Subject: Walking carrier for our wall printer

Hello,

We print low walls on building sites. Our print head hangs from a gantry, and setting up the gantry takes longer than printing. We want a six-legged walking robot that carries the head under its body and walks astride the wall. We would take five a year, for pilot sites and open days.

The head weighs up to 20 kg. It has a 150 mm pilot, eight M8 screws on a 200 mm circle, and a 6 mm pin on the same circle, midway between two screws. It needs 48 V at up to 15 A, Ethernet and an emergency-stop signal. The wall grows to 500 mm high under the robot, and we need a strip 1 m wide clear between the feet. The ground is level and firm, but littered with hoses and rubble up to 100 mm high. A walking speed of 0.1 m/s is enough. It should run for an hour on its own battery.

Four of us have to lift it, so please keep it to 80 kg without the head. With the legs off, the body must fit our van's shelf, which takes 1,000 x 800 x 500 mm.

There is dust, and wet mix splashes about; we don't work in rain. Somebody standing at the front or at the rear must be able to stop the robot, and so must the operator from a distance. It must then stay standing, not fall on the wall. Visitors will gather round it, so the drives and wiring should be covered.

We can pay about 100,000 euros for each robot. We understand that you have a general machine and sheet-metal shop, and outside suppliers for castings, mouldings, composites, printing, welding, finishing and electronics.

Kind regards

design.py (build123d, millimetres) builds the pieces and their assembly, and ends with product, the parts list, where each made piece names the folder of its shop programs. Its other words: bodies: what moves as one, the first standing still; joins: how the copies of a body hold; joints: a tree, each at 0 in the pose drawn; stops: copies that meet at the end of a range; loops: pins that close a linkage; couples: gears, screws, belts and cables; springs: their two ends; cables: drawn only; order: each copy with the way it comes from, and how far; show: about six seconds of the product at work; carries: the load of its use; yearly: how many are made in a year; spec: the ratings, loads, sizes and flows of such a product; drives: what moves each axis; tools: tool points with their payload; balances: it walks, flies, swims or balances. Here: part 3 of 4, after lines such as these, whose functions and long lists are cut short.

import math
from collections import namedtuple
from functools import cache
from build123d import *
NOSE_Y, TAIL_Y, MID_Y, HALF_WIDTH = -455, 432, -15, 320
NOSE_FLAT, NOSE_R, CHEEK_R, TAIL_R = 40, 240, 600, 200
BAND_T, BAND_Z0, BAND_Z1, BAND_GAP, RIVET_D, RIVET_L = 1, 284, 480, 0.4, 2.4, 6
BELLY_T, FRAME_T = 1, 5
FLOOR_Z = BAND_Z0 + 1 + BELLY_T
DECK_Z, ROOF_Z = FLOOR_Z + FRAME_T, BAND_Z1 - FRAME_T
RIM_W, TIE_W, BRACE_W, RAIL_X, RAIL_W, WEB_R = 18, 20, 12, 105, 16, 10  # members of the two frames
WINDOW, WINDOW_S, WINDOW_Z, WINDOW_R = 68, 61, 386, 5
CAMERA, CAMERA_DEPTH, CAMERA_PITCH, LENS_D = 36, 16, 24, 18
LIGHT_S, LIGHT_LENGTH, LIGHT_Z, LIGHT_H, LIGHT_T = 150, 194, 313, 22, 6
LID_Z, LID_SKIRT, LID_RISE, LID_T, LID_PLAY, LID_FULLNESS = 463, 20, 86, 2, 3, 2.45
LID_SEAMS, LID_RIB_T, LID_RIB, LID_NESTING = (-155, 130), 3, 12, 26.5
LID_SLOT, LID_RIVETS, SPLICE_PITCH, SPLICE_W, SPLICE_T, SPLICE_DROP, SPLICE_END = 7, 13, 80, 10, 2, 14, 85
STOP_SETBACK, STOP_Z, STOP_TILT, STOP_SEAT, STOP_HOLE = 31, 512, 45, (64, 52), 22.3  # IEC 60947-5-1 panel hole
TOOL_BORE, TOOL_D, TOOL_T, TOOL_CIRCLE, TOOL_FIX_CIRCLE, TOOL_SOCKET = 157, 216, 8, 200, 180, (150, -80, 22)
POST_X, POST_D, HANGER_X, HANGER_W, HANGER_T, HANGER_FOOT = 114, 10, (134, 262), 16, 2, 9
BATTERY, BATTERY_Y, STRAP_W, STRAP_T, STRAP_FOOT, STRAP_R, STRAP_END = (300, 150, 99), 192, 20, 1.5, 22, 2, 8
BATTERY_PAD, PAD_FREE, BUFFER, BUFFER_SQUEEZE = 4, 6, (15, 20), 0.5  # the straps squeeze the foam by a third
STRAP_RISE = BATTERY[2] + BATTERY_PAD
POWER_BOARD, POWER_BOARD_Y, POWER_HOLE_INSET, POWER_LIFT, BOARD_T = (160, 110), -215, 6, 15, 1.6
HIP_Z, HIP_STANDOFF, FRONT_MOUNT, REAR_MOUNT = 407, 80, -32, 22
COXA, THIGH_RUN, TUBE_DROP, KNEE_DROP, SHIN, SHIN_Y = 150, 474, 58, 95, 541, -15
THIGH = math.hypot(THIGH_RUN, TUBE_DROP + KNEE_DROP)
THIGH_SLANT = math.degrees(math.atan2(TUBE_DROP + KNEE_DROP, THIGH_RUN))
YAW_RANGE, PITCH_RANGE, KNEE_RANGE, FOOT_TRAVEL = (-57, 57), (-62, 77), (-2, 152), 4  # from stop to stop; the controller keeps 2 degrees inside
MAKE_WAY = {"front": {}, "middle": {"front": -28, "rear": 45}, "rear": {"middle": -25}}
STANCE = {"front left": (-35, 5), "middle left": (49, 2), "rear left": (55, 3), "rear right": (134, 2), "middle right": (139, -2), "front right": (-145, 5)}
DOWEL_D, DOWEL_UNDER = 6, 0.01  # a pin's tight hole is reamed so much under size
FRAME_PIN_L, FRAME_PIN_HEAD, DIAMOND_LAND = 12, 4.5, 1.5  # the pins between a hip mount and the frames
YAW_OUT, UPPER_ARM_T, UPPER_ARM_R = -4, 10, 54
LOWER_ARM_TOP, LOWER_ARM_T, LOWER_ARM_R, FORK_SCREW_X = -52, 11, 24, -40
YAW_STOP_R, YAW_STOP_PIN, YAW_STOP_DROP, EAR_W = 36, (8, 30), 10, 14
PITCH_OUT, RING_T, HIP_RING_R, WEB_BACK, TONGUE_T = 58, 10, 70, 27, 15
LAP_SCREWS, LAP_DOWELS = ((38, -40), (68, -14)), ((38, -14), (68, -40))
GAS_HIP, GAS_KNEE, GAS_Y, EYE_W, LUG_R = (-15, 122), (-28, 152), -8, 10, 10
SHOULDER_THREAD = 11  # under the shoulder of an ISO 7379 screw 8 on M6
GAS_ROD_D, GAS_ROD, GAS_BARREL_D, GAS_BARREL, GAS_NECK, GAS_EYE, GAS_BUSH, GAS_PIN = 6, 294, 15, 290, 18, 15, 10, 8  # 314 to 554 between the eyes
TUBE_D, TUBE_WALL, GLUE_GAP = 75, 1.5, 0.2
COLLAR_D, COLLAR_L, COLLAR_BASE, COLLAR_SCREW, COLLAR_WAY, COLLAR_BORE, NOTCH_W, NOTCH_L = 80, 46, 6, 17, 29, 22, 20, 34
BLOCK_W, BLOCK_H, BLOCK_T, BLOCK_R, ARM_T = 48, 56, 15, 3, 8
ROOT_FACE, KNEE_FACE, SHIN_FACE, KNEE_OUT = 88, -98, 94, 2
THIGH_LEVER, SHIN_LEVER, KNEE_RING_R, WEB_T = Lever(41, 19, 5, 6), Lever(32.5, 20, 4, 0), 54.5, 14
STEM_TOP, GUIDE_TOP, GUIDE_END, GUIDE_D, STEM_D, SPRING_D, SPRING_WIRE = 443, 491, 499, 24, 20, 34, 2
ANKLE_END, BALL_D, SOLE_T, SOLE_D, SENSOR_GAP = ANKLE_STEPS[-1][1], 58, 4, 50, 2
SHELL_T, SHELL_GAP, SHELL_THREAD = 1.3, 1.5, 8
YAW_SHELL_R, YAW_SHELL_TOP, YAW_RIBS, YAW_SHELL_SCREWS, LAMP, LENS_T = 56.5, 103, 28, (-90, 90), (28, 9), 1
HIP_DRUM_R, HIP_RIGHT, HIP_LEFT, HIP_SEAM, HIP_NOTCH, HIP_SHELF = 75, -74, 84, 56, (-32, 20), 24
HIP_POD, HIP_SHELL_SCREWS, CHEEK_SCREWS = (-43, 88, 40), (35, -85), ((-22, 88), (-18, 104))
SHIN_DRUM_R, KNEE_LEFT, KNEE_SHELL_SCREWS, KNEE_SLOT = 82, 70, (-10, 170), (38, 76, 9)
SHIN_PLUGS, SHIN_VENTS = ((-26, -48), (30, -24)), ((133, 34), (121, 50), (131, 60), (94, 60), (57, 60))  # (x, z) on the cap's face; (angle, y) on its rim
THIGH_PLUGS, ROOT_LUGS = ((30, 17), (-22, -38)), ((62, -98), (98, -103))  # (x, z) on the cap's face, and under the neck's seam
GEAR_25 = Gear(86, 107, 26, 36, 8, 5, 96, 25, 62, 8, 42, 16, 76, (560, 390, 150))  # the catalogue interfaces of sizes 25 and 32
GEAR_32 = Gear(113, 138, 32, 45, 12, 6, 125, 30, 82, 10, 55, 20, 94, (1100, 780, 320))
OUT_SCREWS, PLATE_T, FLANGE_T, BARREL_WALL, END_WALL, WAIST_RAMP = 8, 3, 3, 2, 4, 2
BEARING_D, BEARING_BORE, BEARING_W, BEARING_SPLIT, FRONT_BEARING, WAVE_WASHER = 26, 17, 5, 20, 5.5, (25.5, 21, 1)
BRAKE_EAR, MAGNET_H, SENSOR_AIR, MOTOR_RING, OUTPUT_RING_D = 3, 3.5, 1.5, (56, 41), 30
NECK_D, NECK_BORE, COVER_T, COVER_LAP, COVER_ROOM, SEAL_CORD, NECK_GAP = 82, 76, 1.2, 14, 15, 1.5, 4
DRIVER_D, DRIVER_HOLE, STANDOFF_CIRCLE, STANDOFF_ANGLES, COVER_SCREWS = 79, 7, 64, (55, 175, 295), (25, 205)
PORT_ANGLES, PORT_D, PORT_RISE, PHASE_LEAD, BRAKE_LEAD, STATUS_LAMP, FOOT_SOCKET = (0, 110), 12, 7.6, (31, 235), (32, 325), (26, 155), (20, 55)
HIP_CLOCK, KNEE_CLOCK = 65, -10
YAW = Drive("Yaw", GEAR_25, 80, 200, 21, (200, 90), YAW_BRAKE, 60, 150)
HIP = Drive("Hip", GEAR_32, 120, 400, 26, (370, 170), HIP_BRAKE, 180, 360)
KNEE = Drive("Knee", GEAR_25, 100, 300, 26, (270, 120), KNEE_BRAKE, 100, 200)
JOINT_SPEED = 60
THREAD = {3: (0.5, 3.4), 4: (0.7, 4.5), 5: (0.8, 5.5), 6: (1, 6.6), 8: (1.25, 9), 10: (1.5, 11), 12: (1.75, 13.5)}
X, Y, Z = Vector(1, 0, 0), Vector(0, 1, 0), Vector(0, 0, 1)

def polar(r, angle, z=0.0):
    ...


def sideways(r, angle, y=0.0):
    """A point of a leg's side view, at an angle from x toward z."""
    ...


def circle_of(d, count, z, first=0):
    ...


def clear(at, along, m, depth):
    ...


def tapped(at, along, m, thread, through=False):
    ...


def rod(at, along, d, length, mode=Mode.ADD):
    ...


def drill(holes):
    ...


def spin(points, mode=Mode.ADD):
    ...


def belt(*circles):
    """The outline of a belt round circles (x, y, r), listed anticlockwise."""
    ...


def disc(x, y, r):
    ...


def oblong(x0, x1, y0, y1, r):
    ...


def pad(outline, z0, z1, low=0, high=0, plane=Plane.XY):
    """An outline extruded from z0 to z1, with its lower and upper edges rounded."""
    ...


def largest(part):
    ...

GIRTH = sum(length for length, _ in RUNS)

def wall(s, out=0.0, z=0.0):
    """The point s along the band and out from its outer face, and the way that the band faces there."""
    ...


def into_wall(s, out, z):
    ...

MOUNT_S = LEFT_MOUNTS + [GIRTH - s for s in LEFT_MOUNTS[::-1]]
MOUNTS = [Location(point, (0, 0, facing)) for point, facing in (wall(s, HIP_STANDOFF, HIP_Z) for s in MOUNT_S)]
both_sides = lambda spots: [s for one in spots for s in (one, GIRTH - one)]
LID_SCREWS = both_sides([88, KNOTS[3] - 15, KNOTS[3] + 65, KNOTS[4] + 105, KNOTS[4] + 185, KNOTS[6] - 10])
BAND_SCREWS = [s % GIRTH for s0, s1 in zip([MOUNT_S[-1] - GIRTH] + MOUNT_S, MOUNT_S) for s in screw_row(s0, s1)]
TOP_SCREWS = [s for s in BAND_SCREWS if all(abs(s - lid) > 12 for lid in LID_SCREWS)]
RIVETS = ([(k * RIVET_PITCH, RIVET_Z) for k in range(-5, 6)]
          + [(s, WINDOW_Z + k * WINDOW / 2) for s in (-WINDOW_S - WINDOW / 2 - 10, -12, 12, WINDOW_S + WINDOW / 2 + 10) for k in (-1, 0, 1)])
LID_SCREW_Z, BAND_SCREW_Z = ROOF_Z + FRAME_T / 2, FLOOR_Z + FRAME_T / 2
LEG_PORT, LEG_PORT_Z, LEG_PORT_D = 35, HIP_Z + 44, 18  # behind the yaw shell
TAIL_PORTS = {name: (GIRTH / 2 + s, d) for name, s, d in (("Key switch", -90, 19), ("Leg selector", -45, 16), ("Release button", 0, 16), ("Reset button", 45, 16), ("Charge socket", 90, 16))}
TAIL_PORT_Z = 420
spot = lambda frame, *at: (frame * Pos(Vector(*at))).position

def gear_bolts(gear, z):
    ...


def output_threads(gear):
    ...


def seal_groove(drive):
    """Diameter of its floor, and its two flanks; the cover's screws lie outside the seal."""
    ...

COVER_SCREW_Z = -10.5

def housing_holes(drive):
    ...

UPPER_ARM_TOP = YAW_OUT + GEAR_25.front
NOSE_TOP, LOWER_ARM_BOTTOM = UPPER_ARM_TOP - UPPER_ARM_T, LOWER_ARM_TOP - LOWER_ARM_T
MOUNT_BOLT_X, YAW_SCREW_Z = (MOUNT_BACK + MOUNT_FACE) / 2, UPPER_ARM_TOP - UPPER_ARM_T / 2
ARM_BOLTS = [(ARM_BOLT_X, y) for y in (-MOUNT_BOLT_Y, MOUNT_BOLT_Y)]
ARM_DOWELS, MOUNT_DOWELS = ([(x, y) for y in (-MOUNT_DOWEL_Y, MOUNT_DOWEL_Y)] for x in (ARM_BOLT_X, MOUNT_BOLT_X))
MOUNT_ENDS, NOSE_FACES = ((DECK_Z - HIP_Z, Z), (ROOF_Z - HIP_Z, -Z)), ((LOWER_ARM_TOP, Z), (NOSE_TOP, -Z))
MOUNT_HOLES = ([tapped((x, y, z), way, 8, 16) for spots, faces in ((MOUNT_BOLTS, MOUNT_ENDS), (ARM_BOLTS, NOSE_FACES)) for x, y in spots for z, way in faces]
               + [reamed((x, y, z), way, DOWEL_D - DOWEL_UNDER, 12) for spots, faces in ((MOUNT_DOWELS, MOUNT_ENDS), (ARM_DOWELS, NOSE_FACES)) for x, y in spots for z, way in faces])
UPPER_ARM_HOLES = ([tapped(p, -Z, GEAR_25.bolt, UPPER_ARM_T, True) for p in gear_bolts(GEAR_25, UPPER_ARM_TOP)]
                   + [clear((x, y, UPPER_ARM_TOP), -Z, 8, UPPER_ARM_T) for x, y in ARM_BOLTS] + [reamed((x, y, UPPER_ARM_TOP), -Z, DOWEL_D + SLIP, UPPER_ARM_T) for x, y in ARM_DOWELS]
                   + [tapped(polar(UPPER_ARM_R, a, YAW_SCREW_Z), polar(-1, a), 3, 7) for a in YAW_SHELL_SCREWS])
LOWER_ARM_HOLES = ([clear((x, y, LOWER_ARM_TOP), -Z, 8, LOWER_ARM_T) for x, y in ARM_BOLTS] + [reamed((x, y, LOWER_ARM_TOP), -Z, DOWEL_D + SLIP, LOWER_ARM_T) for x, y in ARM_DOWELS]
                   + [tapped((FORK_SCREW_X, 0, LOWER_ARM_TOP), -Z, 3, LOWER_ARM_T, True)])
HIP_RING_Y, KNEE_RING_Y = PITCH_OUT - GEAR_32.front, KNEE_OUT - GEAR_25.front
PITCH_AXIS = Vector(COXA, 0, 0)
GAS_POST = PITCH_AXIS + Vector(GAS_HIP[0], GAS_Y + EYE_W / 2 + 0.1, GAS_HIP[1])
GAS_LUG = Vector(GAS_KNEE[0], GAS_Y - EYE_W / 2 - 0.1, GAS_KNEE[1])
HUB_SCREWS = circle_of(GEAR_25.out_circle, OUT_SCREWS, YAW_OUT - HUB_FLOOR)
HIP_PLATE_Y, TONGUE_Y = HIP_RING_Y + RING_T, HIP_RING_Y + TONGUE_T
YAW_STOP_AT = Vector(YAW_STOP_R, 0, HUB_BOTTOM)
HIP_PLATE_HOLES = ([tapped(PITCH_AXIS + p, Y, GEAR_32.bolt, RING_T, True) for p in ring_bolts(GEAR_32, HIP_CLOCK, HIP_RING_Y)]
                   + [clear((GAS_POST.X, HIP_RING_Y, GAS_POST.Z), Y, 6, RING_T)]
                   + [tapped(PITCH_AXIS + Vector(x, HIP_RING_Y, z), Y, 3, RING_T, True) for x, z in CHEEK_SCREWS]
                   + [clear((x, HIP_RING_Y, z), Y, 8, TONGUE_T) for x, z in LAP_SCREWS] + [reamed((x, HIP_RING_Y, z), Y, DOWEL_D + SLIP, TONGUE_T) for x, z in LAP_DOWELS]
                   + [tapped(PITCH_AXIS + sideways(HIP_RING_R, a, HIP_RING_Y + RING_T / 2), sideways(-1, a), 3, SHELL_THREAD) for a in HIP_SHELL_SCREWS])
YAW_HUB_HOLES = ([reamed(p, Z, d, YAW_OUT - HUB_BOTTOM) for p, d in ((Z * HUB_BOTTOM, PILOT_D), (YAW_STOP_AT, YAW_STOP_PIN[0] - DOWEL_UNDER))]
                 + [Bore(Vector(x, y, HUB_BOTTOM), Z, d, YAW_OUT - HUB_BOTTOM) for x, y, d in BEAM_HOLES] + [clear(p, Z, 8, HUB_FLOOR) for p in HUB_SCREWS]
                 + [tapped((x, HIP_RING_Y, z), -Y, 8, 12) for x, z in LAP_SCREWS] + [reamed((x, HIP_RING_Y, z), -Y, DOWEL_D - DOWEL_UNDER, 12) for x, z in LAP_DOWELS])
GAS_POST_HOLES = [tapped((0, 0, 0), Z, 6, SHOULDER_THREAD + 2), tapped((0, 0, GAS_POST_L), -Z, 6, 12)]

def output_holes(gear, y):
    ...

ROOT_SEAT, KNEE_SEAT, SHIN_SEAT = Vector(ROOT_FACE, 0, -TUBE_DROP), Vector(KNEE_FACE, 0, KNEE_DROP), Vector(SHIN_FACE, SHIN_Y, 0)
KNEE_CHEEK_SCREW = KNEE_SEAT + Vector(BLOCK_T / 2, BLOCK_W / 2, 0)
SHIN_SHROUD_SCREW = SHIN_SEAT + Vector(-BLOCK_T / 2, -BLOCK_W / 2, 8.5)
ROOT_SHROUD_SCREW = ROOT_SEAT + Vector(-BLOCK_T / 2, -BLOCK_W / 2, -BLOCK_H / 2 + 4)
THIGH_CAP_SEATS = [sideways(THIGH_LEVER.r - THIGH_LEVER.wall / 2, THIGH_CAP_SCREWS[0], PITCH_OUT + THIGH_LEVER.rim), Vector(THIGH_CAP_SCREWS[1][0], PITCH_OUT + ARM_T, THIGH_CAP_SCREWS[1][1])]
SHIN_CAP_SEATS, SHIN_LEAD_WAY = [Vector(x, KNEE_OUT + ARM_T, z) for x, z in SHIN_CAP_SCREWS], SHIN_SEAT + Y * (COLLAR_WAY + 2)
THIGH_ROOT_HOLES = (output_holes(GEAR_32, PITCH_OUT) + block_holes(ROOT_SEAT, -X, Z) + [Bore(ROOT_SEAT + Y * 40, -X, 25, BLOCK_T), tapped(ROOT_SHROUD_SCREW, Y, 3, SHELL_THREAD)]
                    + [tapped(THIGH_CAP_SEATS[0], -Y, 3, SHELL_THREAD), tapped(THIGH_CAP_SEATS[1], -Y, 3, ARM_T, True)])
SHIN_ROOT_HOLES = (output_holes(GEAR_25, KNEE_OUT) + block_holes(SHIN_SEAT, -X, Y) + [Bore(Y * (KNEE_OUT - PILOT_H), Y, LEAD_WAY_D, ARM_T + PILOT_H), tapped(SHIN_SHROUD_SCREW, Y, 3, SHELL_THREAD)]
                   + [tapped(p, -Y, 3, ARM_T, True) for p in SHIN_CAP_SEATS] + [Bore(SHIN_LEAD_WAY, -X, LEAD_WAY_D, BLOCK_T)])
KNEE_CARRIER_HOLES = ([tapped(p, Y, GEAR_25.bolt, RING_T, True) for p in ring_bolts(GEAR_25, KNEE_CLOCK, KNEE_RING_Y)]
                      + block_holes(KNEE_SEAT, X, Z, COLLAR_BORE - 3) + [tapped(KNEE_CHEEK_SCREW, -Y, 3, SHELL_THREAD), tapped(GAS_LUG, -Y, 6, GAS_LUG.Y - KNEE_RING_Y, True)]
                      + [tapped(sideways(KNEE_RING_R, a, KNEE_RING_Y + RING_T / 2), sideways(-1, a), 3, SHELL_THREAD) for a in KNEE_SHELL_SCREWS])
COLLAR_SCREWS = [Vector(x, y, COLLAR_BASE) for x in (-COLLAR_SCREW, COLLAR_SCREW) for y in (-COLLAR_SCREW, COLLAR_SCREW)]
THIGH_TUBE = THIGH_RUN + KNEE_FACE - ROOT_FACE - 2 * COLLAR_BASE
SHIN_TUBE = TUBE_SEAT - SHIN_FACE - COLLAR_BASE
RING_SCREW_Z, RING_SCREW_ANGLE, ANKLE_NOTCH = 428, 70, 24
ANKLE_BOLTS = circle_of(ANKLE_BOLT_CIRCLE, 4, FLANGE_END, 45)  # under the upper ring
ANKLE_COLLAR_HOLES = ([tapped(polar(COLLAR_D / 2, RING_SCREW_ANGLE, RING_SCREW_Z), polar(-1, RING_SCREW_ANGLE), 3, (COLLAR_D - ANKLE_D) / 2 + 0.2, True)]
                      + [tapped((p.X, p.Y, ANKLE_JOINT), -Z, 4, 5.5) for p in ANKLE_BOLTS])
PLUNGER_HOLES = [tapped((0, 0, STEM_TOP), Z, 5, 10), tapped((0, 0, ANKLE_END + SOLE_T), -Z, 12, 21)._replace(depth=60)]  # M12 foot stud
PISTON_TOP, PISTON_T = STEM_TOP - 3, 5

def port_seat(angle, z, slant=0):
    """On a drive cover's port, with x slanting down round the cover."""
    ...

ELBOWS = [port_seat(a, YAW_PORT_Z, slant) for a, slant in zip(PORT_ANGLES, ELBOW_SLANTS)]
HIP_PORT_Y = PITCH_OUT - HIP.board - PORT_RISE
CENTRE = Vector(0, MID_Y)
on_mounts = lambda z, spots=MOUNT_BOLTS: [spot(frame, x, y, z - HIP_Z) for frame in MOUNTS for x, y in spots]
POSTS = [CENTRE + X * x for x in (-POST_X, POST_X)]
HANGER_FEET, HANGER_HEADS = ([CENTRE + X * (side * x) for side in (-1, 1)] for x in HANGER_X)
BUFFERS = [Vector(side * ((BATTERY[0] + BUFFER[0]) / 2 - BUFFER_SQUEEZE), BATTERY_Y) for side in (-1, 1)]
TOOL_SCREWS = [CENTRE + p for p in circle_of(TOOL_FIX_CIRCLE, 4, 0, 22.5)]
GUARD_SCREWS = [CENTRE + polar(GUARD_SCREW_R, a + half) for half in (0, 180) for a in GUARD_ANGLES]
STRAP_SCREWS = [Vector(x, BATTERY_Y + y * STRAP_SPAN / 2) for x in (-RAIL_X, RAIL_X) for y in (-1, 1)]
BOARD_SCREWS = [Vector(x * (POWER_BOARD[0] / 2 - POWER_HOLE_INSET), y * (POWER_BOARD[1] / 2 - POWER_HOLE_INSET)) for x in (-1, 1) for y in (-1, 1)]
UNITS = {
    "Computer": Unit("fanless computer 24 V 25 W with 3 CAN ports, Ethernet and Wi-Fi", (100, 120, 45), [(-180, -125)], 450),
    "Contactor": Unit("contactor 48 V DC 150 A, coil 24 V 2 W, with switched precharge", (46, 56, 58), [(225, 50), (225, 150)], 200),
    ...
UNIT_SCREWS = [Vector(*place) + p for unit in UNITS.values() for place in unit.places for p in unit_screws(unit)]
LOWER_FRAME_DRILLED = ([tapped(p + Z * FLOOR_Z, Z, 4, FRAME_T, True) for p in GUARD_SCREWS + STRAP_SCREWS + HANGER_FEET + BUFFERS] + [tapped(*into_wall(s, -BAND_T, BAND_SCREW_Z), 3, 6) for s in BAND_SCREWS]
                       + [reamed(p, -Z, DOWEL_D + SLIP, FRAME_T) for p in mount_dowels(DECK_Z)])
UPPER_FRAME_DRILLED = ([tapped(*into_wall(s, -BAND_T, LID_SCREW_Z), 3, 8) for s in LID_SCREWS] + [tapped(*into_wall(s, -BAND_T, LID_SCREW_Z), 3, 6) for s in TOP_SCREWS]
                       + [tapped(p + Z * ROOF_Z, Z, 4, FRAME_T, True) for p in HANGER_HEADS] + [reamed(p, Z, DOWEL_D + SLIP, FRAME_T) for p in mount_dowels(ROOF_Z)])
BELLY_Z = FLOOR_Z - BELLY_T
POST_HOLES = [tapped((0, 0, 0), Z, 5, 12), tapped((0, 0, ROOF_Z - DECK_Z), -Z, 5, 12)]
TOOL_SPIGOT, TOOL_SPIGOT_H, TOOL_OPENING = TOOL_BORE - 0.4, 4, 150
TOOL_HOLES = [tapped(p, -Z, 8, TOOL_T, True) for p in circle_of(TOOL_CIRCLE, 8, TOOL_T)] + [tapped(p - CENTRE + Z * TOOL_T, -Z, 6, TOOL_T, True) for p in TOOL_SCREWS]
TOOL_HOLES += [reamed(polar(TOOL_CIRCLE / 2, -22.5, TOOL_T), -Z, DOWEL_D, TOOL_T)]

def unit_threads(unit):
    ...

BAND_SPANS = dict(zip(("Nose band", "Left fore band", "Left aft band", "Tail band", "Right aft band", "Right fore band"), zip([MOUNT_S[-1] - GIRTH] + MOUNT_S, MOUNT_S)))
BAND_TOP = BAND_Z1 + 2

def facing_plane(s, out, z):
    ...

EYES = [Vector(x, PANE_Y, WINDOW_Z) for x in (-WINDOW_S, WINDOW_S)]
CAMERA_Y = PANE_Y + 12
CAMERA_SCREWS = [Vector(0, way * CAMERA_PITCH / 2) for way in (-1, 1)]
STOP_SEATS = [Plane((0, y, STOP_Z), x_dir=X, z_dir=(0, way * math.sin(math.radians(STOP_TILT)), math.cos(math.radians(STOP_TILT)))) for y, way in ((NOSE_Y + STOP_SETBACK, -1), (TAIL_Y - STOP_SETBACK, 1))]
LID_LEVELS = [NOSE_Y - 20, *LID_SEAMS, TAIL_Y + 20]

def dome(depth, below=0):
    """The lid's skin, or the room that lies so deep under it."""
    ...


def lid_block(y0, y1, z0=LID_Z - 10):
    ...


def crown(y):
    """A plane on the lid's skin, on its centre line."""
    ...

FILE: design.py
# Two strips under each seam tie the panels together; one across each end carries the stop button's lead.
SPLICES = ([Location(crown(y)) * Pos(x, 0, 0) * Rot(0, 0, 90) for y in LID_SEAMS for x in (-SPLICE_PITCH / 2, SPLICE_PITCH / 2)]
           + [Location(crown(y)) for y in (NOSE_Y + SPLICE_END, TAIL_Y - SPLICE_END)])
SPLICE_SCREWS = [X * x for x in (-SPLICE_PITCH / 2, SPLICE_PITCH / 2)]
SPLICE_HOLES = [tapped(p, Z, 3, SPLICE_T, True) for p in SPLICE_SCREWS]
LID_SEAT = LID_PLAY + LID_T + 0.4


def splice_outline():
    return belt(*((p.X, 0, SPLICE_W / 2) for p in SPLICE_SCREWS))


def make_lid_splice():
    with BuildPart() as splice:
        add(pad(splice_outline(), 0, SPLICE_T))
        drill(SPLICE_HOLES)
    return splice.part


def make_lid(k):
    """One of the three panels, with a rib along each seam that it is bonded by. It lies aslant, as in the printer's chamber."""
    y0, y1 = LID_LEVELS[k], LID_LEVELS[k + 1]
    block = lid_block(y0 + 0.05, y1 - 0.05)
    skin = dome(0) & block
    with BuildPart() as ribs:
        add([lid_block(y - LID_RIB_T, y + LID_RIB_T, BAND_TOP + 12) for y in (y0, y1) if y in LID_SEAMS])
        add(dome(LID_RIB, 2), mode=Mode.SUBTRACT)
    with BuildPart() as room:
        add(dome(LID_T, 1))
        add(ribs.part, mode=Mode.SUBTRACT)
    with BuildPart() as panel:
        add(skin)
        add(room.part, mode=Mode.SUBTRACT)
        for seat in STOP_SEATS:
            if y0 < seat.origin.Y < y1:
                down = math.copysign(1, -seat.z_dir.Y) * STOP_SEAT[1]  # the scoop is open below, for a palm
                recess = lambda grow: oblong(-STOP_SEAT[0] / 2 - grow, STOP_SEAT[0] / 2 + grow, min(-down, down / 2) - grow, max(-down, down / 2) + grow, 14 + grow)
                add(pad(recess(LID_T), -LID_T, 40, plane=seat) & dome(1, 1) & lid_block(y0, y1, BAND_TOP + 1))
                add(pad(recess(0), 0, 60, plane=seat) & lid_block(y0, y1, BAND_TOP + 1 + LID_T), mode=Mode.SUBTRACT)
                rod(seat.origin + seat.z_dir, -seat.z_dir, STOP_HOLE, 5, Mode.SUBTRACT)
                rod(seat.origin - seat.z_dir * LID_T, -seat.z_dir, 34, 20, Mode.SUBTRACT)
        rim = [plane for s in LID_SCREWS if y0 < (plane := facing_plane(s, LID_SEAT, LID_SCREW_Z)).origin.Y < y1]
        top = [Plane(at.position, x_dir=crown(at.position.Y).y_dir, z_dir=Plane(at).z_dir) for frame in SPLICES for p in SPLICE_SCREWS if y0 < (at := frame * Pos(p)).position.Y < y1]
        add([pad(oblong(-7, 7, -5.5, 5.5, 5), LID_PLAY - LID_SEAT - 0.4, 0, plane=plane) for plane in rim] + [pad(disc(0, 0, 4.5), -SPLICE_DROP, 0, plane=plane) for plane in top])
        # The rivets beside each fastener are printed in relief
        add([pad(disc(x, 0, 2), -1.8, 0.3, high=0.6, plane=plane) for plane in rim + top for x in (-LID_RIVETS, LID_RIVETS)])
        add([pad(belt(*((way * (LID_SLOT - THREAD[3][1]) / 2, 0, THREAD[3][1] / 2) for way in (-1, 1))), -5, 1, plane=plane) for plane in rim], mode=Mode.SUBTRACT)
        drill([clear(plane.origin, -plane.z_dir, 3, SPLICE_DROP) for plane in top])
    with BuildPart() as nested:
        add(largest(panel.part), rotation=(0, LID_NESTING, 0))
    return nested.part


def make_stop_button():
    with BuildPart() as button:
        spin([(0, -32), (11, -32), (11, 0), (14.5, 0), (14.5, 5), (10, 6), (10, 11), (17, 12), (17, 20), (14, 23), (0, 24)])
    return button.part


# ================================================================ where each copy stands, and the order of assembly
SCREW_NORMS = {"Cap": "ISO4762", "Button": "ISO7380"}
WHITE, GOLD, BLACK = "#f1f1ee", "#c9a043", "#17171a"
PIECES, PLACES, BODIES = {}, {}, {"body": []}
JOINS, JOINTS, COUPLES, LOOPS, STOPS, SPRINGS, DRIVES, CABLES, ORDER = [], [], [], [], [], [], [], [], []


def threads(holes):
    return [{"male": False, "d": h.tap, "pitch": THREAD[h.tap][0], "from": list(h.at), "to": list(h.at + h.along * h.thread)} for h in holes if h.tap]


def male(d, pitch, z0, z1):
    return [{"male": True, "d": d, "pitch": pitch, "from": [0, 0, z0], "to": [0, 0, z1]}]


def made(name, material, finish, holes=()):
    PIECES[name] = {"folder": name.lower().replace(" ", "_"), "material": material, "finish": finish} | ({"threads": threads(holes)} if threads(holes) else {})


def bought(name, unit, material, finish, grams, **more):
    PIECES[name] = {"bought": unit, "material": material, "finish": finish, "grams": grams, **more}


def way(frame, direction):
    return [round(v, 6) for v in spot(frame, direction) - frame.position]


def place(piece, frame, body="body"):
    PLACES.setdefault(piece, []).append(frame)
    name = f"{piece}-{len(PLACES[piece])}"
    BODIES.setdefault(body, []).append(name)
    return name


def put(steps, names, frame, side, travel):
    steps.append({"put": list(names), "from": way(frame, side), "travel": travel})


def fit(steps, piece, frame, body, side, travel):
    name = place(piece, frame, body)
    put(steps, [name], frame, side, travel)
    return name


def group(steps, name, inner, frame, side, travel):
    steps.append({"group": name, "steps": inner})
    put(steps, ["@" + name], frame, side, travel)


def standing(at, up):
    return Location(Plane(Vector(at), z_dir=Vector(up)))


def screws(steps, kind, m, length, frame, seats, up, body="body", aside=None, travel=0):
    """Screws whose heads bear at these seats and look up. All are set with locking compound, which also seals those of the drive covers."""
    piece = f"{kind} screw M{m}x{length}"
    PIECES[piece] = {"bought": f"{SCREW_NORMS[kind]} M{m}x{length}", "finish": "blackened steel"}
    names = [place(piece, frame * standing(seat, up), body) for seat in seats]
    if aside:
        steps.append({"put": names, "path": [way(frame, up * (length + 2)), way(frame, aside)]})
    else:
        put(steps, names, frame, up, travel or length + 2)
    return names


def bearing(steps, size, frame, inner_body, outer_body, side, travel):
    rings = []
    for ring, body in (("inner", inner_body), ("outer", outer_body)):
        PIECES[f"Bearing {size} {ring} ring"] = {"bought": f"BEARING {size}"}
        rings.append(place(f"Bearing {size} {ring} ring", frame, body))
    put(steps, rings, frame, side, travel)
    return rings


def hinge(name, on, moves, frame, axis, **more):
    JOINTS.append({"name": name, "type": "hinge", "on": on, "moves": moves, "at": list(frame.position), "axis": way(frame, axis), **more})


def run(body, frame, r, *corners):
    """A stretch of cable that lies fast in one body: straight from corner to corner, and bent to the radius r at each."""
    corners = [spot(frame, Vector(p)) for p in corners]
    legs = [(b - a).normalized() for a, b in zip(corners, corners[1:])]
    points = [(corners[0], legs[0])]
    for corner, a, b in zip(corners[1:], legs, legs[1:]):
        angle, about = a.get_angle(b), Axis((0, 0, 0), a.cross(b))
        half, steps = math.radians(angle) / 2, math.ceil(angle / 46)
        start, centre = corner - a * r * math.tan(half), corner + (b - a).normalized() * r / math.cos(half)
        points += [(centre + (start - centre).rotate(about, angle * k / steps), a.rotate(about, angle * k / steps)) for k in range(steps + 1)]
    return [[body, [round(v, 2) for v in p], [round(v, 4) for v in heading]] for p, heading in points + [(corners[-1], legs[-1])]]


def cable(d, *runs, finish="black rubber"):
    """Between two runs the cable hangs free. The clips that hold it in the body are left out"""
    CABLES.append({"d": d, "finish": finish, "through": [point for stretch in runs for point in stretch]})


def dowels(steps, length, frame, seats, up, body, host, d=DOWEL_D):
    """Hardened pins that are pressed into the host; seats are their lower ends."""
    piece = f"Dowel {d}x{length}"
    bought(piece, f"hardened dowel pin ISO 8734 {d} m6 x {length}", "bearing steel 100Cr6", "steel", round(0.00616 * d * d * length, 1))
    pins = [place(piece, frame * standing(seat, up), body) for seat in seats]
    put(steps, pins, frame, up, length + 2)
    JOINS.extend([pin, host, "press"] for pin in pins)
    return pins


AL, AL_HARD, AL_SHEET, STAINLESS, NYLON = "aluminium 6061-T6", "aluminium 7075-T6", "aluminium 5052-H32", "stainless steel 303", "PA12"
for gear, size in ((GEAR_25, 25), (GEAR_32, 32)):
    made(f"Bearing plate {size}", AL, "aluminium")
for drive in (YAW, HIP, KNEE):
    gear, n = drive.gear, drive.name
    reducer = f"strain wave reducer size {32 if gear is GEAR_32 else 25}, {drive.ratio}:1, light housing, with crossed-roller output bearing and lip seal"
    bought(f"{n} circular spline", reducer, "alloy steel 42CrMo4", "steel", gear.grams[0])
    bought(f"{n} flexspline", reducer, "alloy steel 42CrMo4", "steel", gear.grams[1], threads=threads(output_threads(gear)))
    bought(f"{n} wave generator", reducer, "bearing steel 100Cr6", "steel", gear.grams[2])
    motor = f"frameless brushless motor {gear.stator} mm, 48 V {drive.watts} W"
    bought(f"{n} stator", motor, "copper", "copper", drive.grams[0])
    bought(f"{n} rotor", motor, "steel C45", "steel", drive.grams[1])
    made(f"{n} motor housing", AL, "aluminium", housing_holes(drive))
    made(f"{n} motor shaft", STAINLESS, "stainless steel")
    made(f"{n} quill", "stainless steel 304", "stainless steel")
    size = drive.brake
    brake = f"spring-applied brake {size.d} mm, {size.torque} N m, 48 V {size.watts} W"
    bought(f"{n} brake coil", brake, "steel C45", "blackened steel", size.grams[0])
    bought(f"{n} brake disc", brake, "steel C45", "steel", size.grams[1])
bought("Motor magnet ring", "two-track nonius encoder ring 56 x 41, 64 and 63 pole pairs, on a hub", "PA6", "dark grey plastic", 14)
bought("Output magnet ring", "two-track nonius encoder disc 30 x 8 x 2, 32 and 31 pole pairs", "PA6", "dark grey plastic", 4)
bought("Shaft seal", "rotary shaft seal 17 x 23 x 3", "rubber", "black rubber", 1.3)
bought("Wave washer", "wave spring washer 25.5 x 21, 2 high when free, 15 N at 1", "spring steel", "steel", 0.3)
bought("Quill seal", "rotary shaft seal 8 x 14 x 4", "rubber", "black rubber", 1)
for name, length in (("Long standoff", HIP.standoff), ("Short standoff", YAW.standoff)):
    bought(name, f"hex standoff M3 x {length}, male-female", AL, "aluminium", 0.05 * length, threads=male(3, 0.5, 0, -7) + threads([tapped((0, 0, length), -Z, 3, 6)]))
bought("Board spacer", "hex spacer M3 x 15, tapped through", AL, "aluminium", 0.7, threads=threads([tapped((0, 0, 0), Z, 3, POWER_LIFT)]))
bought("Band grommet", "slit cable grommet for an 18 hole, bore 7", "rubber", "black rubber", 1)
bought("Trunk grommet", "slit cable grommet with strain relief for a 15 hole, bore 7", "rubber", "black rubber", 1.5)
bought("Lead grommet", "slit cable grommet with strain relief for a 12 hole, bore 3", "rubber", "black rubber", 0.8)
for name, kind in (("Trunk plug", "straight, moulded on its lead"), ("Elbow plug", "right-angle, moulded on its lead"), ("Terminator", "with 120 ohm across the CAN pair")):
    bought(name, f"keyed sealed plug 12 mm with latch, 2 contacts of 20 A and 4 for signals, {kind}", "TPU", "black rubber", 5)
bought("Blind grommet", "closed cable grommet with strain relief for a 12 hole", "rubber", "black rubber", 0.8)  # spare ways for a sensor's lead, which is left out
bought("Lead bung", "slit cable bung for an 8 hole, bore 3", "rubber", "black rubber", 0.7)
bought("Foam washer", "self-adhesive foam washer 10 x 3.5 x 3", "foam", "black rubber", 0.1)
bought("Rivet", "blind rivet ISO 15977 2.4 x 6", AL, "aluminium", 0.2)
bought("Battery buffer", "rubber buffer 15 x 20 with M4 stud", "rubber", "black rubber", 6, threads=male(4, 0.7, 0, -FRAME_T))
bought("Light pipe", "ribbed press-in light pipe 3 x 12", "acrylic", "clear", 0.1)
PIECES["Cover seal"] = {"bought": "ORING 79.6x1.5", "material": "rubber NBR"}
PIECES["Heat-set insert"] = {"bought": "INSERT M3x6"}
made("Driver board", "FR4", "green")
made("Power board", "FR4", "green")
made("Drive cover", AL, "aluminium")
for name, holes in (("Upper arm", UPPER_ARM_HOLES), ("Lower arm", LOWER_ARM_HOLES)):
    made(name, AL, WHITE + " paint", holes)
for name, holes in (("Hip mount", MOUNT_HOLES), ("Yaw hub", YAW_HUB_HOLES)):
    made(name, AL_HARD, WHITE + " paint", holes)
bought("Diamond pin", "hardened diamond locating pin, shank 6 m6 x 7.5, head 5.98 x 4.5", "bearing steel 100Cr6", "steel", 2.4)
NEEDLES = "drawn-cup needle bearing HK 3012 with inner ring LR 25x30x12.5"
bought("Needle cup", NEEDLES, "bearing steel 100Cr6", "steel", 23)
bought("Needle inner ring", NEEDLES, "bearing steel 100Cr6", "steel", 20)
for name, holes in (("Hip plate", HIP_PLATE_HOLES), ("Gas spring post", GAS_POST_HOLES), ("Thigh root", THIGH_ROOT_HOLES), ("Knee carrier", KNEE_CARRIER_HOLES), ("Shin root", SHIN_ROOT_HOLES), ("Plunger", PLUNGER_HOLES)):
    made(name, AL_HARD, "aluminium", holes)
made("Yaw pin", AL_HARD, "aluminium")
made("Collar", AL, GOLD + " anodised aluminium")
made("Ankle collar", AL, GOLD + " anodised aluminium", ANKLE_COLLAR_HOLES)
made("Guide piston", "acetal (POM)", "white plastic")
made("Ankle", AL, GOLD + " anodised aluminium")
made("Foot bush", "acetal (POM)", "white plastic")
made("Foot spring", "stainless steel 304", "stainless steel")
for name, length in (("Thigh tube", THIGH_TUBE), ("Shin tube", SHIN_TUBE)):
    bought(name, f"roll-wrapped carbon fibre tube {TUBE_D} x {TUBE_WALL}, {length} long", "carbon fibre", BLACK + " plastic", round(0.54 * length))
GAS_SPRING = "gas spring 6/15, stroke 240, 400 N, with bushed eyes"
bought("Gas spring rod", GAS_SPRING, "steel C45", "dark grey paint", 70)
bought("Gas spring barrel", GAS_SPRING, "mild steel S235", "black paint", 108)
bought("Eye bush", "polymer sleeve bearing 8 x 10 x 10", "acetal (POM)", "dark grey plastic", 0.4)
bought("Shoulder screw", "ISO 7379 shoulder screw 8 x 10, M6", "alloy steel 42CrMo4", "blackened steel", 11, threads=male(6, 1, 0, -SHOULDER_THREAD))
bought("Foot sensor", "inductive proximity sensor 8 mm with plug, NPN, switches at 4 mm, 12 V 0.1 W", "stainless steel 303", "stainless steel", 14)
bought("Ball foot", "polyurethane ball foot 58 with M12 stud", "TPU", "black rubber", 105, threads=male(12, 1.75, ANKLE_END + SOLE_T, ANKLE_END + SOLE_T - 18))
LID_PANELS = ("Front lid", "Middle lid", "Rear lid")
for name in ("Yaw shell", "Fork shell", "Hip shell", "Hip cheek", "Thigh cap", "Thigh shroud", "Knee shell", "Knee cheek", "Shin cap", "Shin shroud", "Upper ankle ring", "Lower ankle ring", "Foot cup", "Sensor holder", *LID_PANELS):
    made(name, NYLON, WHITE + " plastic")
made("Light cover", NYLON, "#f4ffe6 plastic")
made("Belly guard", NYLON, BLACK + " plastic")
made("Window frame", NYLON, BLACK + " plastic")
made("Pane", "acrylic", "#101014 tinted clear")
made("Lamp lens", "acrylic", "#5f8f6c plastic")
for name in (*BAND_SPANS, "Belly panel", "Tool hatch", "Battery strap", "Hanger"):
    made(name, AL_SHEET, "aluminium")
for name, holes in (("Lower frame", LOWER_FRAME_DRILLED), ("Frame post", POST_HOLES), ("Tool ring", TOOL_HOLES), ("Lid splice", SPLICE_HOLES)):
    made(name, AL, "aluminium", holes)

made("Upper frame", AL_HARD, "aluminium", UPPER_FRAME_DRILLED)
bought("Battery", "lithium-ion battery 48 V 1.3 kWh 100 A with protection board and thermistor", "ABS", "#27496d plastic", 6240)
bought("Battery pad", "self-adhesive foam strip 16 x 6, 130 long", "foam", "black rubber", 1)
for name, unit in UNITS.items():
    bought(name, unit.bought, AL if name == "Computer" else "PA6", "dark grey paint", unit.grams, threads=threads(unit_threads(unit)))
bought("Camera", "stereo camera 24 V 3 W, 122 base", AL, "black paint", 110)
bought("Light strip", "LED strip 24 V 1.5 W, 180 long", "silicone", "white plastic", 5)
bought("Stop button", "emergency stop button 22 mm, two break contacts, 24 V 3 A", "PA6", "#d3122e plastic", 45, threads=male(22, 1, 0, -14))
bought("Key switch", "key switch 19 mm, 48 V 2 A", "zinc", "chrome", 35, threads=male(19, 1, 0, -12))
bought("Charge socket", "charging socket 16 mm, 54.6 V 5 A", "zinc", "chrome", 18, threads=male(16, 1, 0, -12))
for name, unit in (("Reset button", "push button 16 mm, one make contact, 24 V 1 A"), ("Release button", "push button 16 mm, one make contact, 48 V 2 A"), ("Leg selector", "six-way rotary switch 16 mm, 48 V 2 A")):
    bought(name, unit, "PA6", "black plastic", 14, threads=male(16, 1, 0, -12))
bought("Tool socket", "hybrid panel socket 22 mm: 48 V 15 A, the stop's 24 V and Ethernet", "zinc", "chrome", 40, threads=male(22, 1, 0, -12))
for d in (16, 19, 22):
    bought(f"Panel nut M{d}", f"panel nut M{d} x 1", "brass C360", "steel", 5, threads=[{"male": False, "d": d, "pitch": 1, "from": [0, 0, 0], "to": [0, 0, -4]}])


def build_drive(steps, drive, joint, frame, turned, fixed, output, axis):
    """A drive on the bench, from the gear back to the cover; then into its ring. turned: how its output stands."""
    n, gear, rotor, bench = drive.name, drive.gear, joint + " rotor", []
    at = lambda z: frame * Pos(0, 0, z)
    spline, cup = place(f"{n} circular spline", frame, fixed), place(f"{n} flexspline", turned, output)
    put(bench, [spline, cup], frame, Z, 10)
    quill = fit(bench, f"{n} quill", frame, output, Z, 45)
    # The rotor is built up on the bench, each part pressed or bonded against a step of the shaft; then the generator is eased into the flexspline.
    spindle, wall_plate, wound = [], [], []
    shaft = fit(spindle, f"{n} motor shaft", frame, rotor, Z, 10)
    magnets = fit(spindle, f"{n} rotor", frame, rotor, Z, 60)
    front = bearing(spindle, 6803, at(gear.back + FRONT_BEARING), rotor, fixed, -Z, 25)
    plate = fit(wall_plate, f"Bearing plate {32 if gear is GEAR_32 else 25}", frame, fixed, Z, 10)
    seal = fit(wall_plate, "Shaft seal", at(gear.back + 2), fixed, -Z, 10)
    group(spindle, joint + " plate", wall_plate, frame, -Z, 25)
    generator = fit(spindle, f"{n} wave generator", frame, rotor, -Z, 15)
    quill_seal = fit(spindle, "Quill seal", at(gear.back - 12), rotor, -Z, 10)
    group(bench, joint + " spindle", spindle, frame, Z, 90)
    housing = fit(wound, f"{n} motor housing", frame, fixed, Z, 10)
    stator = fit(wound, f"{n} stator", frame, fixed, -Z, 40)
    group(bench, joint + " motor", wound, frame, Z, 70)
    rear = bearing(bench, 6803, at(drive.rear), rotor, fixed, Z, 30)  # a slip fit, bonded to the shaft: no press force goes through the front bearing
    fit(bench, "Wave washer", at(drive.rear + BEARING_W), fixed, Z, 25)
    brake = [place(f"{n} brake coil", at(drive.end), fixed), place(f"{n} brake disc", at(drive.end), rotor)]
    put(bench, brake, frame, Z, 30)
    JOINS.extend([[quill, cup, "glue"], [stator, housing, "glue"], [front[1], plate, "glue"], [seal, plate, "press"], [quill_seal, generator, "press"], [shaft, front[0], "press"]]
                 + [[shaft, part, "glue"] for part in (generator, magnets, rear[0], brake[1])])
    coil = polar(drive.brake.d / 2 + 1, BRAKE_LEAD[1], drive.end + 3) if drive.brake.d / 2 < BRAKE_LEAD[0] else polar(*BRAKE_LEAD, drive.end + drive.brake.high)
    cable(2, run(fixed, frame, 0, coil, polar(*BRAKE_LEAD, drive.board)), finish="red plastic")
    feet = [polar(STANDOFF_CIRCLE / 2, a, drive.seat) for a in STANDOFF_ANGLES]
    put(bench, [place("Short standoff" if drive is YAW else "Long standoff", frame * Pos(p), fixed) for p in feet], frame, Z, 25)
    JOINS.append([fit(bench, "Motor magnet ring", at(drive.magnets), rotor, Z, 12), shaft, "glue"])
    JOINS.append([fit(bench, "Output magnet ring", at(drive.magnets + MAGNET_H - 2), output, Z, 8), quill, "glue"])
    fit(bench, "Driver board", at(drive.board), fixed, Z, 10)
    screws(bench, "Button", 3, 6, frame, [Vector(p.X, p.Y, drive.board + BOARD_T) for p in feet], Z, fixed)
    bench.append({"put": [place("Cover seal", at(seal_groove(drive)[1] + 1), fixed)], "in_place": "opened"})  # the O-ring is stretched over the neck
    cover = fit(bench, "Drive cover", at(drive.board), fixed, Z, 35)
    JOINS.append([fit(bench, "Light pipe", frame * Pos(polar(*STATUS_LAMP, drive.board + COVER_ROOM + COVER_T)), fixed, Z, 14), cover, "press"])
    for a in COVER_SCREWS:
        screws(bench, "Button", 3, 6, frame, [polar(NECK_D / 2 + COVER_T, a, drive.board + COVER_SCREW_Z)], polar(1, a), fixed)
    group(steps, joint + " drive", bench, frame, Z, gear.front + 60)
    screws(steps, "Cap", gear.bolt, gear.bolt_length, frame, gear_bolts(gear, gear.back + PLATE_T + FLANGE_T), Z, fixed)
    cable(4, run(fixed, frame, 0, polar(*PHASE_LEAD, drive.stator1), polar(*PHASE_LEAD, drive.board)), finish="orange plastic")  # motor and brake leads are soldered to the board, and their slack is left out
    hinge(rotor, fixed, rotor, frame, axis)
    COUPLES.append({"follows": rotor, "drive": joint, "ratio": -drive.ratio, "between": [generator, cup], "unit": True})
    DRIVES.append({"joint": joint, "by": [stator, magnets], "rated": drive.rated, "peak": drive.peak, "speed": JOINT_SPEED, "brake": True})
    return cover


def plug_in(steps, pieces, cover, seats, body):
    """The trunks are finished leads, plugged in from outside the closed cover."""
    JOINS.extend([fit(steps, piece, seat, body, Z, 8), cover, "press"] for piece, seat in zip(pieces, seats))


def straight_ports(frame, drive):
    return [frame * port_seat(a, drive.board + PORT_RISE) for a in PORT_ANGLES]


def fit_collar(steps, frame, body, bracket):
    """Dowelled, and its screws locked for good. The tube is bonded with both brackets in a jig that holds their gear faces parallel; a thigh or shin is changed as one link."""
    dowels(steps, 12, frame, circle_of(2 * COLLAR_SCREW, 2, -6.5), Z, body, bracket)
    collar = fit(steps, "Collar", frame, body, Z, 10)
    screws(steps, "Cap", 6, 16, frame, COLLAR_SCREWS, Z, body)
    return collar


def shell(steps, piece, frame, body, side, travel, seats, up):
    fit(steps, piece, frame, body, side, travel)
    screws(steps, "Button", 3, 8, frame, [Vector(seat) + up * SHELL_T for seat in seats], up, body, travel=travel)


def build_foot(steps, leg, frame, shin, tube):
    foot, bench, tip, eye = f"{leg} foot", [], [], []
    ankle = fit(bench, "Ankle", frame, shin, Z, 10)
    bush = fit(bench, "Foot bush", frame, shin, Z, 40)
    ring = fit(bench, "Lower ankle ring", frame, shin, Z, 55)
    spring = fit(bench, "Foot spring", frame * Pos(0, 0, GUIDE_END + 2), shin, Z, 20)
    plunger = fit(tip, "Plunger", frame, foot, Z, 10)
    fit(tip, "Ball foot", frame, foot, Z, 20)
    cup = place("Foot cup", frame, foot)
    tip.insert(1, {"put": [cup], "from": way(frame, Z), "travel": 10})
    group(bench, foot + " tip", tip, frame, Z, 80)
    piston = fit(bench, "Guide piston", frame, foot, -Z, 65)
    screws(bench, "Button", 5, 12, frame, [Z * PISTON_TOP], -Z, foot)
    holder = fit(eye, "Sensor holder", frame, shin, Z, 10)
    sensor = fit(eye, "Foot sensor", frame, shin, -Z, 45)
    group(bench, foot + " sensor", eye, frame, -Z, 20)
    collar = fit(steps, "Ankle collar", frame, shin, Z, 30)
    group(steps, foot, bench, frame, Z, 45)
    for p in ANKLE_BOLTS:
        screws(steps, "Cap", 4, 8, frame, [p], Z, shin, aside=Vector(p.X, p.Y))
    fit(steps, "Upper ankle ring", frame, shin, Z, 150)
    out = polar(1, RING_SCREW_ANGLE)
    screws(steps, "Button", 3, 16, frame, [out * (COLLAR_D / 2 + 9.5) + Z * RING_SCREW_Z], out, shin)
    JOINS.extend([[bush, ankle, "press"], [ring, ankle, "glue"], [cup, plunger, "glue"], [sensor, holder, "glue"], [tube, collar, "glue"]])
    JOINTS.append({"name": foot, "type": "slide", "on": shin, "moves": foot, "at": list(spot(frame, Z * GUIDE_END)), "axis": way(frame, Z), "range": [0, FOOT_TRAVEL], "holds_by": "load", "after": {f"{leg} pitch": 5}})
    STOPS.extend([{"joint": foot, "at": 0, "between": [plunger, ankle]}, {"joint": foot, "at": FOOT_TRAVEL, "between": [piston, ankle]}])
    SPRINGS.append({"copy": spring, "from": [shin, list(spot(frame, Z * (GUIDE_END + 2)))], "to": [foot, list(spot(frame, Z * ANKLE_END))]})


def leg_pose(leg):
    """Yaw from the mount, rise of the thigh tube, and the knee's angle from it, with the ball on the floor."""
    heading, lean = STANCE[leg]
    mount = MOUNTS[list(STANCE).index(leg)]
    knee_z = BALL_D / 2 + SHIN * math.cos(math.radians(lean))
    rise = math.degrees(math.asin((knee_z - HIP_Z) / THIGH)) + THIGH_SLANT
    return (heading - mount.orientation.Z + 180) % 360 - 180, rise, rise + 90 + lean


def build_leg(leg, mount):
    yaw, rise, fold = leg_pose(leg)
    hip, thigh, shin = (f"{leg} {link}" for link in ("hip", "thigh", "shin"))
    H = mount * Rot(0, 0, yaw)
    P = H * Pos(PITCH_AXIS)
    T = P * Rot(0, -rise, 0)
    K = T * Pos(THIGH_RUN, 0, -TUBE_DROP - KNEE_DROP)
    S = K * Rot(0, fold, 0)
    crosswise = lambda y, clock: Location(Plane((0, y, 0), x_dir=sideways(1, clock), z_dir=-Y))
    YD, PD, KD = mount * Pos(0, 0, YAW_OUT), P * crosswise(PITCH_OUT, HIP_CLOCK), K * crosswise(KNEE_OUT, KNEE_CLOCK)
    span = lambda limits, now: [round(limit - now, 2) for limit in limits]
    row, side = leg.split()
    make_way = {f"{other} {side} yaw": round(angle * (1 if side == "left" else -1) - leg_pose(f"{other} {side}")[0]) for other, angle in MAKE_WAY[row].items()}
    hinge(f"{leg} yaw", "body", hip, mount, Z, range=span(YAW_RANGE, yaw), **({"after": make_way} if make_way else {}))
    hinge(f"{leg} pitch", hip, thigh, P, -Y, range=span(PITCH_RANGE, rise - THIGH_SLANT))
    hinge(f"{leg} knee", thigh, shin, K, Y, range=span(KNEE_RANGE, fold - THIGH_SLANT))

    lower = []
    root = fit(lower, "Shin root", S, shin, Y, 10)
    for at, out in ((Y * (KNEE_OUT + ARM_T), Y), (SHIN_LEAD_WAY - X * 2 * SHIN_LEVER.wall, -X)):
        JOINS.append([fit(lower, "Lead bung", S * standing(at, out), shin, Z, 14), root, "press"])
    socket = S * Location(Plane(SHIN_SEAT, x_dir=Y, z_dir=X))
    collar = fit_collar(lower, socket, shin, root)
    tube = fit(lower, "Shin tube", socket * Pos(0, 0, COLLAR_BASE), shin, Z, 45)
    JOINS.append([tube, collar, "glue"])
    F = socket * Pos(0, 0, -SHIN_FACE)
    build_foot(lower, leg, F, shin, tube)

    upper, end = [], []
    thigh_root = fit(upper, "Thigh root", T, thigh, Y, 10)
    socket = T * Location(Plane(ROOT_SEAT, x_dir=Z, z_dir=X))
    collar = fit_collar(upper, socket, thigh, thigh_root)
    tube = fit(upper, "Thigh tube", socket * Pos(0, 0, COLLAR_BASE), thigh, Z, 45)
    carrier = fit(end, "Knee carrier", K, thigh, Y, 10)
    JOINS.extend([[tube, collar, "glue"], [tube, fit_collar(end, K * Location(Plane(KNEE_SEAT, x_dir=Z, z_dir=-X)), thigh, carrier), "glue"]])
    group(upper, f"{leg} knee end", end, K, X, 45)
    cover = build_drive(upper, KNEE, f"{leg} knee", KD, S * crosswise(KNEE_OUT, 0), thigh, shin, -Z)
    plug_in(upper, ("Terminator", "Trunk plug"), cover, straight_ports(KD, KNEE), thigh)
    fit(upper, "Knee shell", K, thigh, -Y, 125)
    for a in KNEE_SHELL_SCREWS:
        screws(upper, "Button", 3, 8, K, [sideways(KNEE_RING_R + SHELL_T, a, KNEE_RING_Y + RING_T / 2)], sideways(1, a), thigh, travel=35)
    group(upper, shin, lower, K, Y, 110)
    screws(upper, "Cap", 8, GEAR_25.out_length, S, [h.at + Y * ARM_T for h in output_holes(GEAR_25, KNEE_OUT)], Y, shin)

    bench, fork = [], []
    hub = fit(bench, "Yaw hub", H, hip, Z, 10)
    pin = fit(bench, "Yaw pin", H, hip, -Z, 55)
    JOINS.append([pin, hub, "press"])
    stop_pin, = dowels(bench, YAW_STOP_PIN[1], H, [YAW_STOP_AT + Z * (YAW_STOP_PIN[1] - YAW_STOP_DROP)], -Z, hip, hub, YAW_STOP_PIN[0])
    dowels(bench, 24, H, [(x, HIP_RING_Y - 11, z) for x, z in LAP_DOWELS], Y, hip, hub)
    hip_plate = fit(bench, "Hip plate", H, hip, Y, 20)
    screws(bench, "Cap", 8, 25, H, [(x, TONGUE_Y, z) for x, z in LAP_SCREWS], Y, hip)
    fit(bench, "Gas spring post", H * standing(GAS_POST, Y), hip, -Z, 10)
    screws(bench, "Cap", 6, 20, H, [(GAS_POST.X, HIP_PLATE_Y, GAS_POST.Z)], Y, hip)
    cover = build_drive(bench, HIP, f"{leg} pitch", PD, T * crosswise(PITCH_OUT, 0), hip, thigh, Z)
    plug_in(bench, ("Trunk plug", "Trunk plug"), cover, straight_ports(PD, HIP), hip)
    fit(fork, "Upper arm", mount, "body", Z, 10)
    yaw_cover = build_drive(fork, YAW, f"{leg} yaw", YD, H * Pos(0, 0, YAW_OUT), "body", hip, Z)
    group(bench, f"{leg} fork", fork, H, Z, 30)
    screws(bench, "Cap", 8, GEAR_25.out_length, H, HUB_SCREWS, -Z, hip)
    group(bench, thigh, upper, T, Y, 130)
    screws(bench, "Cap", 10, GEAR_32.out_length, T, [h.at + Y * ARM_T for h in output_holes(GEAR_32, PITCH_OUT)], Y, thigh)

    a, b = spot(H, GAS_POST.X, GAS_Y, GAS_POST.Z), spot(K, GAS_LUG.X, GAS_Y, GAS_LUG.Z)
    along = (b - a).normalized()
    eye = lambda p: Location(Plane(p, x_dir=along, z_dir=along.cross(Vector(way(H, Y)))))
    gas_rod, gas_barrel = f"{leg} gas rod", f"{leg} gas barrel"
    strut = []
    halves = [place("Gas spring rod", eye(a), gas_rod), place("Gas spring barrel", eye(b), gas_barrel)]
    put(strut, halves, eye(a), Z, 10)
    for half, at, body in zip(halves, (a, b), (gas_rod, gas_barrel)):
        JOINS.append([fit(strut, "Eye bush", eye(at) * standing((0, 0, 0), Y), body, Z, EYE_W + 2), half, "press"])
    group(bench, f"{leg} gas spring", strut, eye(a), Z, 40)
    fit(bench, "Shoulder screw", H * standing(GAS_POST, -Y), hip, Z, SHOULDER_THREAD + EYE_W + 1)
    fit(bench, "Shoulder screw", K * standing(GAS_LUG, Y), thigh, Z, SHOULDER_THREAD + EYE_W + 1)
    hinge(gas_rod, hip, gas_rod, eye(a), Y)
    JOINTS.append({"name": gas_barrel, "type": "slide", "on": gas_rod, "moves": gas_barrel, "at": list(a + along * GAS_ROD), "axis": list(along)})
    LOOPS.append({"between": [gas_barrel, thigh], "at": list(b), "axis": way(H, Y)})

    fit(bench, "Hip shell", P, hip, -Y, 140)
    fit(bench, "Trunk grommet", P * standing(sideways(HIP_DRUM_R, HIP_CLOCK, HIP_PORT_Y), sideways(1, HIP_CLOCK)), hip, Z, 6)
    for a in HIP_SHELL_SCREWS:
        screws(bench, "Button", 3, 8, P, [sideways(HIP_RING_R + SHELL_T, a, HIP_RING_Y + RING_T / 2)], sideways(1, a), hip)
    shell(bench, "Hip cheek", P, hip, Y, 70, [(x, HIP_PLATE_Y, z) for x, z in CHEEK_SCREWS], Y)
    shell(bench, "Thigh cap", T, thigh, Y, 90, THIGH_CAP_SEATS, Y)
    put(bench, [place("Blind grommet", T * standing((x, HIP_LEFT, z), Y), thigh) for x, z in THIGH_PLUGS], T, Y, 6)
    shell(bench, "Thigh shroud", T, thigh, -Y, 90, [ROOT_SHROUD_SCREW], -Y)
    shell(bench, "Knee cheek", K, thigh, Y, 60, [KNEE_CHEEK_SCREW], Y)
    shell(bench, "Shin cap", S, shin, Y, 80, SHIN_CAP_SEATS, Y)
    put(bench, [place("Lead grommet", S * standing((x, KNEE_LEFT, z), Y), shin) for x, z in SHIN_PLUGS], S, Y, 6)
    shell(bench, "Shin shroud", S, shin, -Y, 115, [SHIN_SHROUD_SCREW], -Y)

    ORDER.extend([{"group": f"{leg} leg", "steps": bench}, {"put": [f"@{leg} leg"], "path": [way(mount, Z * 11), way(mount, X * 80)]}])  # lowered on to the mount's dowels
    screws(ORDER, "Cap", 8, 20, mount, [(x, y, UPPER_ARM_TOP) for x, y in ARM_BOLTS], Z)
    under = []
    arm = fit(under, "Lower arm", mount, "body", Z, 10)
    rings = [place(ring, mount * Pos(0, 0, LOWER_ARM_TOP), body) for ring, body in (("Needle inner ring", hip), ("Needle cup", "body"))]
    put(under, rings, mount, Z, 15)
    JOINS.extend([[rings[1], arm, "press"], [rings[0], pin, "glue"]])
    group(ORDER, f"{leg} lower arm", under, mount, -Z, 30)
    screws(ORDER, "Cap", 8, 25, mount, [(x, y, LOWER_ARM_BOTTOM) for x, y in ARM_BOLTS], -Z)
    ORDER.append({"put": [place("Fork shell", mount)], "path": [way(mount, X * 10), way(mount, Z * -35)]})
    screws(ORDER, "Button", 3, 8, mount, [(FORK_SCREW_X, 0, LOWER_ARM_BOTTOM - SHELL_T)], -Z)
    plug_in(ORDER, ("Elbow plug", "Elbow plug"), yaw_cover, [mount * seat for seat in ELBOWS], "body")
    cap = fit(ORDER, "Yaw shell", mount, "body", Z, 100)
    for a in YAW_SHELL_SCREWS:
        screws(ORDER, "Button", 3, 8, mount, [polar(YAW_SHELL_R, a, YAW_SCREW_Z)], polar(1, a))
    JOINS.append([fit(ORDER, "Lamp lens", mount * Pos(0, 0, YAW_SHELL_TOP - LENS_T), "body", Z, 5), cap, "glue"])
    for joint in JOINTS:
        for name, pair in (("yaw", [stop_pin, arm]), ("pitch", [thigh_root, hip_plate]), ("knee", [root, carrier])):
            if joint["name"] == f"{leg} {name}":
                STOPS.extend({"joint": joint["name"], "at": end, "between": pair} for end in joint["range"])
    return mount, P, T, K, S


def build_body():
    here = Pos()
    frame = fit(ORDER, "Lower frame", here, "body", Z, 10)
    fit(ORDER, "Belly panel", here, "body", -Z, 10)
    for k, mount in enumerate(MOUNTS):
        pinned = []
        post = fit(pinned, "Hip mount", mount, "body", Z, 10)
        for z, inward in MOUNT_ENDS:  # the dowel places the mount in the frame and the diamond pin turns it, so the distance of their holes may scatter
            first, second = (Vector(x, y, z) + inward * (FRAME_PIN_L - FRAME_PIN_HEAD) for x, y in MOUNT_DOWELS)
            dowels(pinned, FRAME_PIN_L, mount, [first], -inward, "body", post)
            pin = fit(pinned, "Diamond pin", mount * Location(Plane(second, x_dir=X, z_dir=-inward)), "body", Z, FRAME_PIN_L + 2)
            JOINS.extend([[pin, post, "press"], [pin, post, "glue"]])  # pressed in with retaining compound, so that it neither turns nor sinks in a warm mount
        for z, inward in NOSE_FACES:
            dowels(pinned, 20, mount, [Vector(x, y, z) + inward * 11 for x, y in ARM_DOWELS], -inward, "body", post)
        group(ORDER, f"hip mount {k + 1}", pinned, here, Z, 20)
    put(ORDER, [place("Frame post", Pos(p + Z * DECK_Z)) for p in POSTS], here, Z, 20)
    screws(ORDER, "Cap", 8, 20, here, on_mounts(BELLY_Z), -Z)
    screws(ORDER, "Button", 5, 16, here, [p + Z * BELLY_Z for p in POSTS], -Z)
    ring = fit(ORDER, "Tool ring", Pos(CENTRE + Z * (BELLY_Z - TOOL_T)), "body", -Z, 20)
    JOINS.append([fit(ORDER, "Tool hatch", Pos(CENTRE + Z * (BELLY_Z + TOOL_SPIGOT_H)), "body", Z, 10), ring, "glue"])
    screws(ORDER, "Cap", 6, 12, here, [p + Z * DECK_Z for p in TOOL_SCREWS], Z)
    JOINS.extend([fit(ORDER, "Battery pad", Pos(x, BATTERY_Y, DECK_Z), "body", Z, 10), frame, "glue"] for x in (-RAIL_X, RAIL_X))
    put(ORDER, [place(name, Pos(*at, FLOOR_Z)) for name, unit in UNITS.items() for at in unit.places], here, Z, 200)
    screws(ORDER, "Button", 4, 6, here, [p + Z * BELLY_Z for p in UNIT_SCREWS], -Z)
    board = Pos(0, POWER_BOARD_Y, FLOOR_Z)
    put(ORDER, [place("Board spacer", board * Pos(p)) for p in BOARD_SCREWS], here, Z, 20)
    screws(ORDER, "Button", 3, 6, board, [p - Z * BELLY_T for p in BOARD_SCREWS], -Z)
    fit(ORDER, "Power board", board * Pos(0, 0, POWER_LIFT), "body", Z, 180)
    screws(ORDER, "Button", 3, 6, board, [p + Z * (POWER_LIFT + BOARD_T) for p in BOARD_SCREWS], Z)
    socket = standing((*TOOL_SOCKET[:2], BELLY_Z), -Z)
    fit(ORDER, "Tool socket", socket, "body", Z, 30)
    fit(ORDER, "Panel nut M22", socket * Pos(0, 0, -BELLY_T), "body", -Z, 30)
    put(ORDER, [place("Hanger", Location(CENTRE + Z * DECK_Z, (0, 0, half))) for half in (0, 180)], here, Z, 20)
    screws(ORDER, "Button", 4, 6, here, [p + Z * (DECK_Z + HANGER_T) for p in HANGER_FEET], Z)
    fit(ORDER, "Upper frame", here, "body", Z, 20)
    screws(ORDER, "Cap", 8, 16, here, on_mounts(BAND_Z1), Z)
    screws(ORDER, "Button", 5, 12, here, [p + Z * BAND_Z1 for p in POSTS], Z)
    screws(ORDER, "Button", 4, 6, here, [p + Z * (ROOF_Z - HANGER_T) for p in HANGER_HEADS], -Z)
    ORDER.append({"put": [place("Battery", Pos(0, BATTERY_Y, DECK_Z + BATTERY_PAD))], "path": [[0, 0, 30], [0, 24, 0], [0, 0, 170]]})
    put(ORDER, [place("Battery buffer", Pos(p + Z * DECK_Z)) for p in BUFFERS], here, Z, 100)
    for x in (-RAIL_X, RAIL_X):  # down through the upper frame's window, outward under its brace, and down over the pack
        ORDER.append({"put": [place("Battery strap", Pos(x, BATTERY_Y, DECK_Z))], "path": [[0, 0, STRAP_RISE + 10], [math.copysign(30, -x), 0, 0], [0, 0, 100]]})
    screws(ORDER, "Button", 4, 6, here, [p + Z * (DECK_Z + STRAP_T) for p in STRAP_SCREWS], Z)

    for name, (s0, s1) in BAND_SPANS.items():
        bench = []
        band = fit(bench, name, here, "body", Z, 10)
        if name == "Nose band":
            eyes = []
            hoods = fit(eyes, "Window frame", here, "body", Y, 10)
            panes = [place("Pane", standing(eye, Y)) for eye in EYES]
            put(eyes, panes, here, Z, 85)
            back = Location(Plane((0, CAMERA_Y + CAMERA_DEPTH, WINDOW_Z), x_dir=X, z_dir=-Y))
            inserts = [place("Heat-set insert", standing((0, CAMERA_Y, WINDOW_Z + p.Y), Y)) for p in CAMERA_SCREWS]
            put(eyes, inserts, here, Y, 10)
            fit(eyes, "Camera", back, "body", -Z, 15)
            screws(eyes, "Cap", 3, 20, back, CAMERA_SCREWS, -Z)
            group(bench, "eyes", eyes, here, Y, 30)
            JOINS.extend([[hoods, band, "glue"]] + [[pane, hoods, "glue"] for pane in panes] + [[insert, hoods, "press"] for insert in inserts])  # the inserts are melted in
            for s, z in RIVETS:  # those beyond the window frame hold cable clips
                JOINS.append([fit(bench, "Rivet", Location(facing_plane(s, 0, z)), "body", Z, 8), band, "stake"])
            for s in both_sides([LIGHT_S]):
                point, facing = wall(s, -NOSE_R, LIGHT_Z)
                JOINS.extend([fit(bench, piece, Location(point, (0, 0, facing)), "body", X, 15), band, "glue"] for piece in ("Light strip", "Light cover"))
        for s in (s + LEG_PORT + lap for s in MOUNT_S for lap in (-GIRTH, 0) if s0 < s + LEG_PORT + lap < s1):
            fit(bench, "Band grommet", Location(facing_plane(s, 0, LEG_PORT_Z)), "body", Z, 6)
        for s in (s + lap for s in LID_SCREWS for lap in (-GIRTH, 0) if s0 < s + lap < s1):
            JOINS.append([fit(bench, "Foam washer", Location(facing_plane(s, 0, LID_SCREW_Z)), "body", Z, 6), band, "glue"])
        if name == "Tail band":
            for piece, (s, d) in TAIL_PORTS.items():
                seat = Location(facing_plane(s, 0, TAIL_PORT_Z))
                fit(bench, piece, seat, "body", Z, 30)
                fit(bench, f"Panel nut M{d}", seat * Pos(0, 0, -BAND_T), "body", -Z, 30)
        group(ORDER, name.lower(), bench, here, polar(1, wall((s0 + s1) / 2)[1]), 120)
    for row, z in ((BAND_SCREWS, BAND_SCREW_Z), (TOP_SCREWS, LID_SCREW_Z)):  # the bands are the body's shear webs
        for s in row:
            at, inward = into_wall(s, 0, z)
            screws(ORDER, "Button", 3, 6, here, [at], -inward)
    for half in (0, 180):
        fit(ORDER, "Belly guard", Location(CENTRE + Z * BELLY_Z, (0, 0, half)), "body", -Z, 30)
    screws(ORDER, "Button", 4, 8, here, [p + Z * (BELLY_Z - 3) for p in GUARD_SCREWS], -Z)
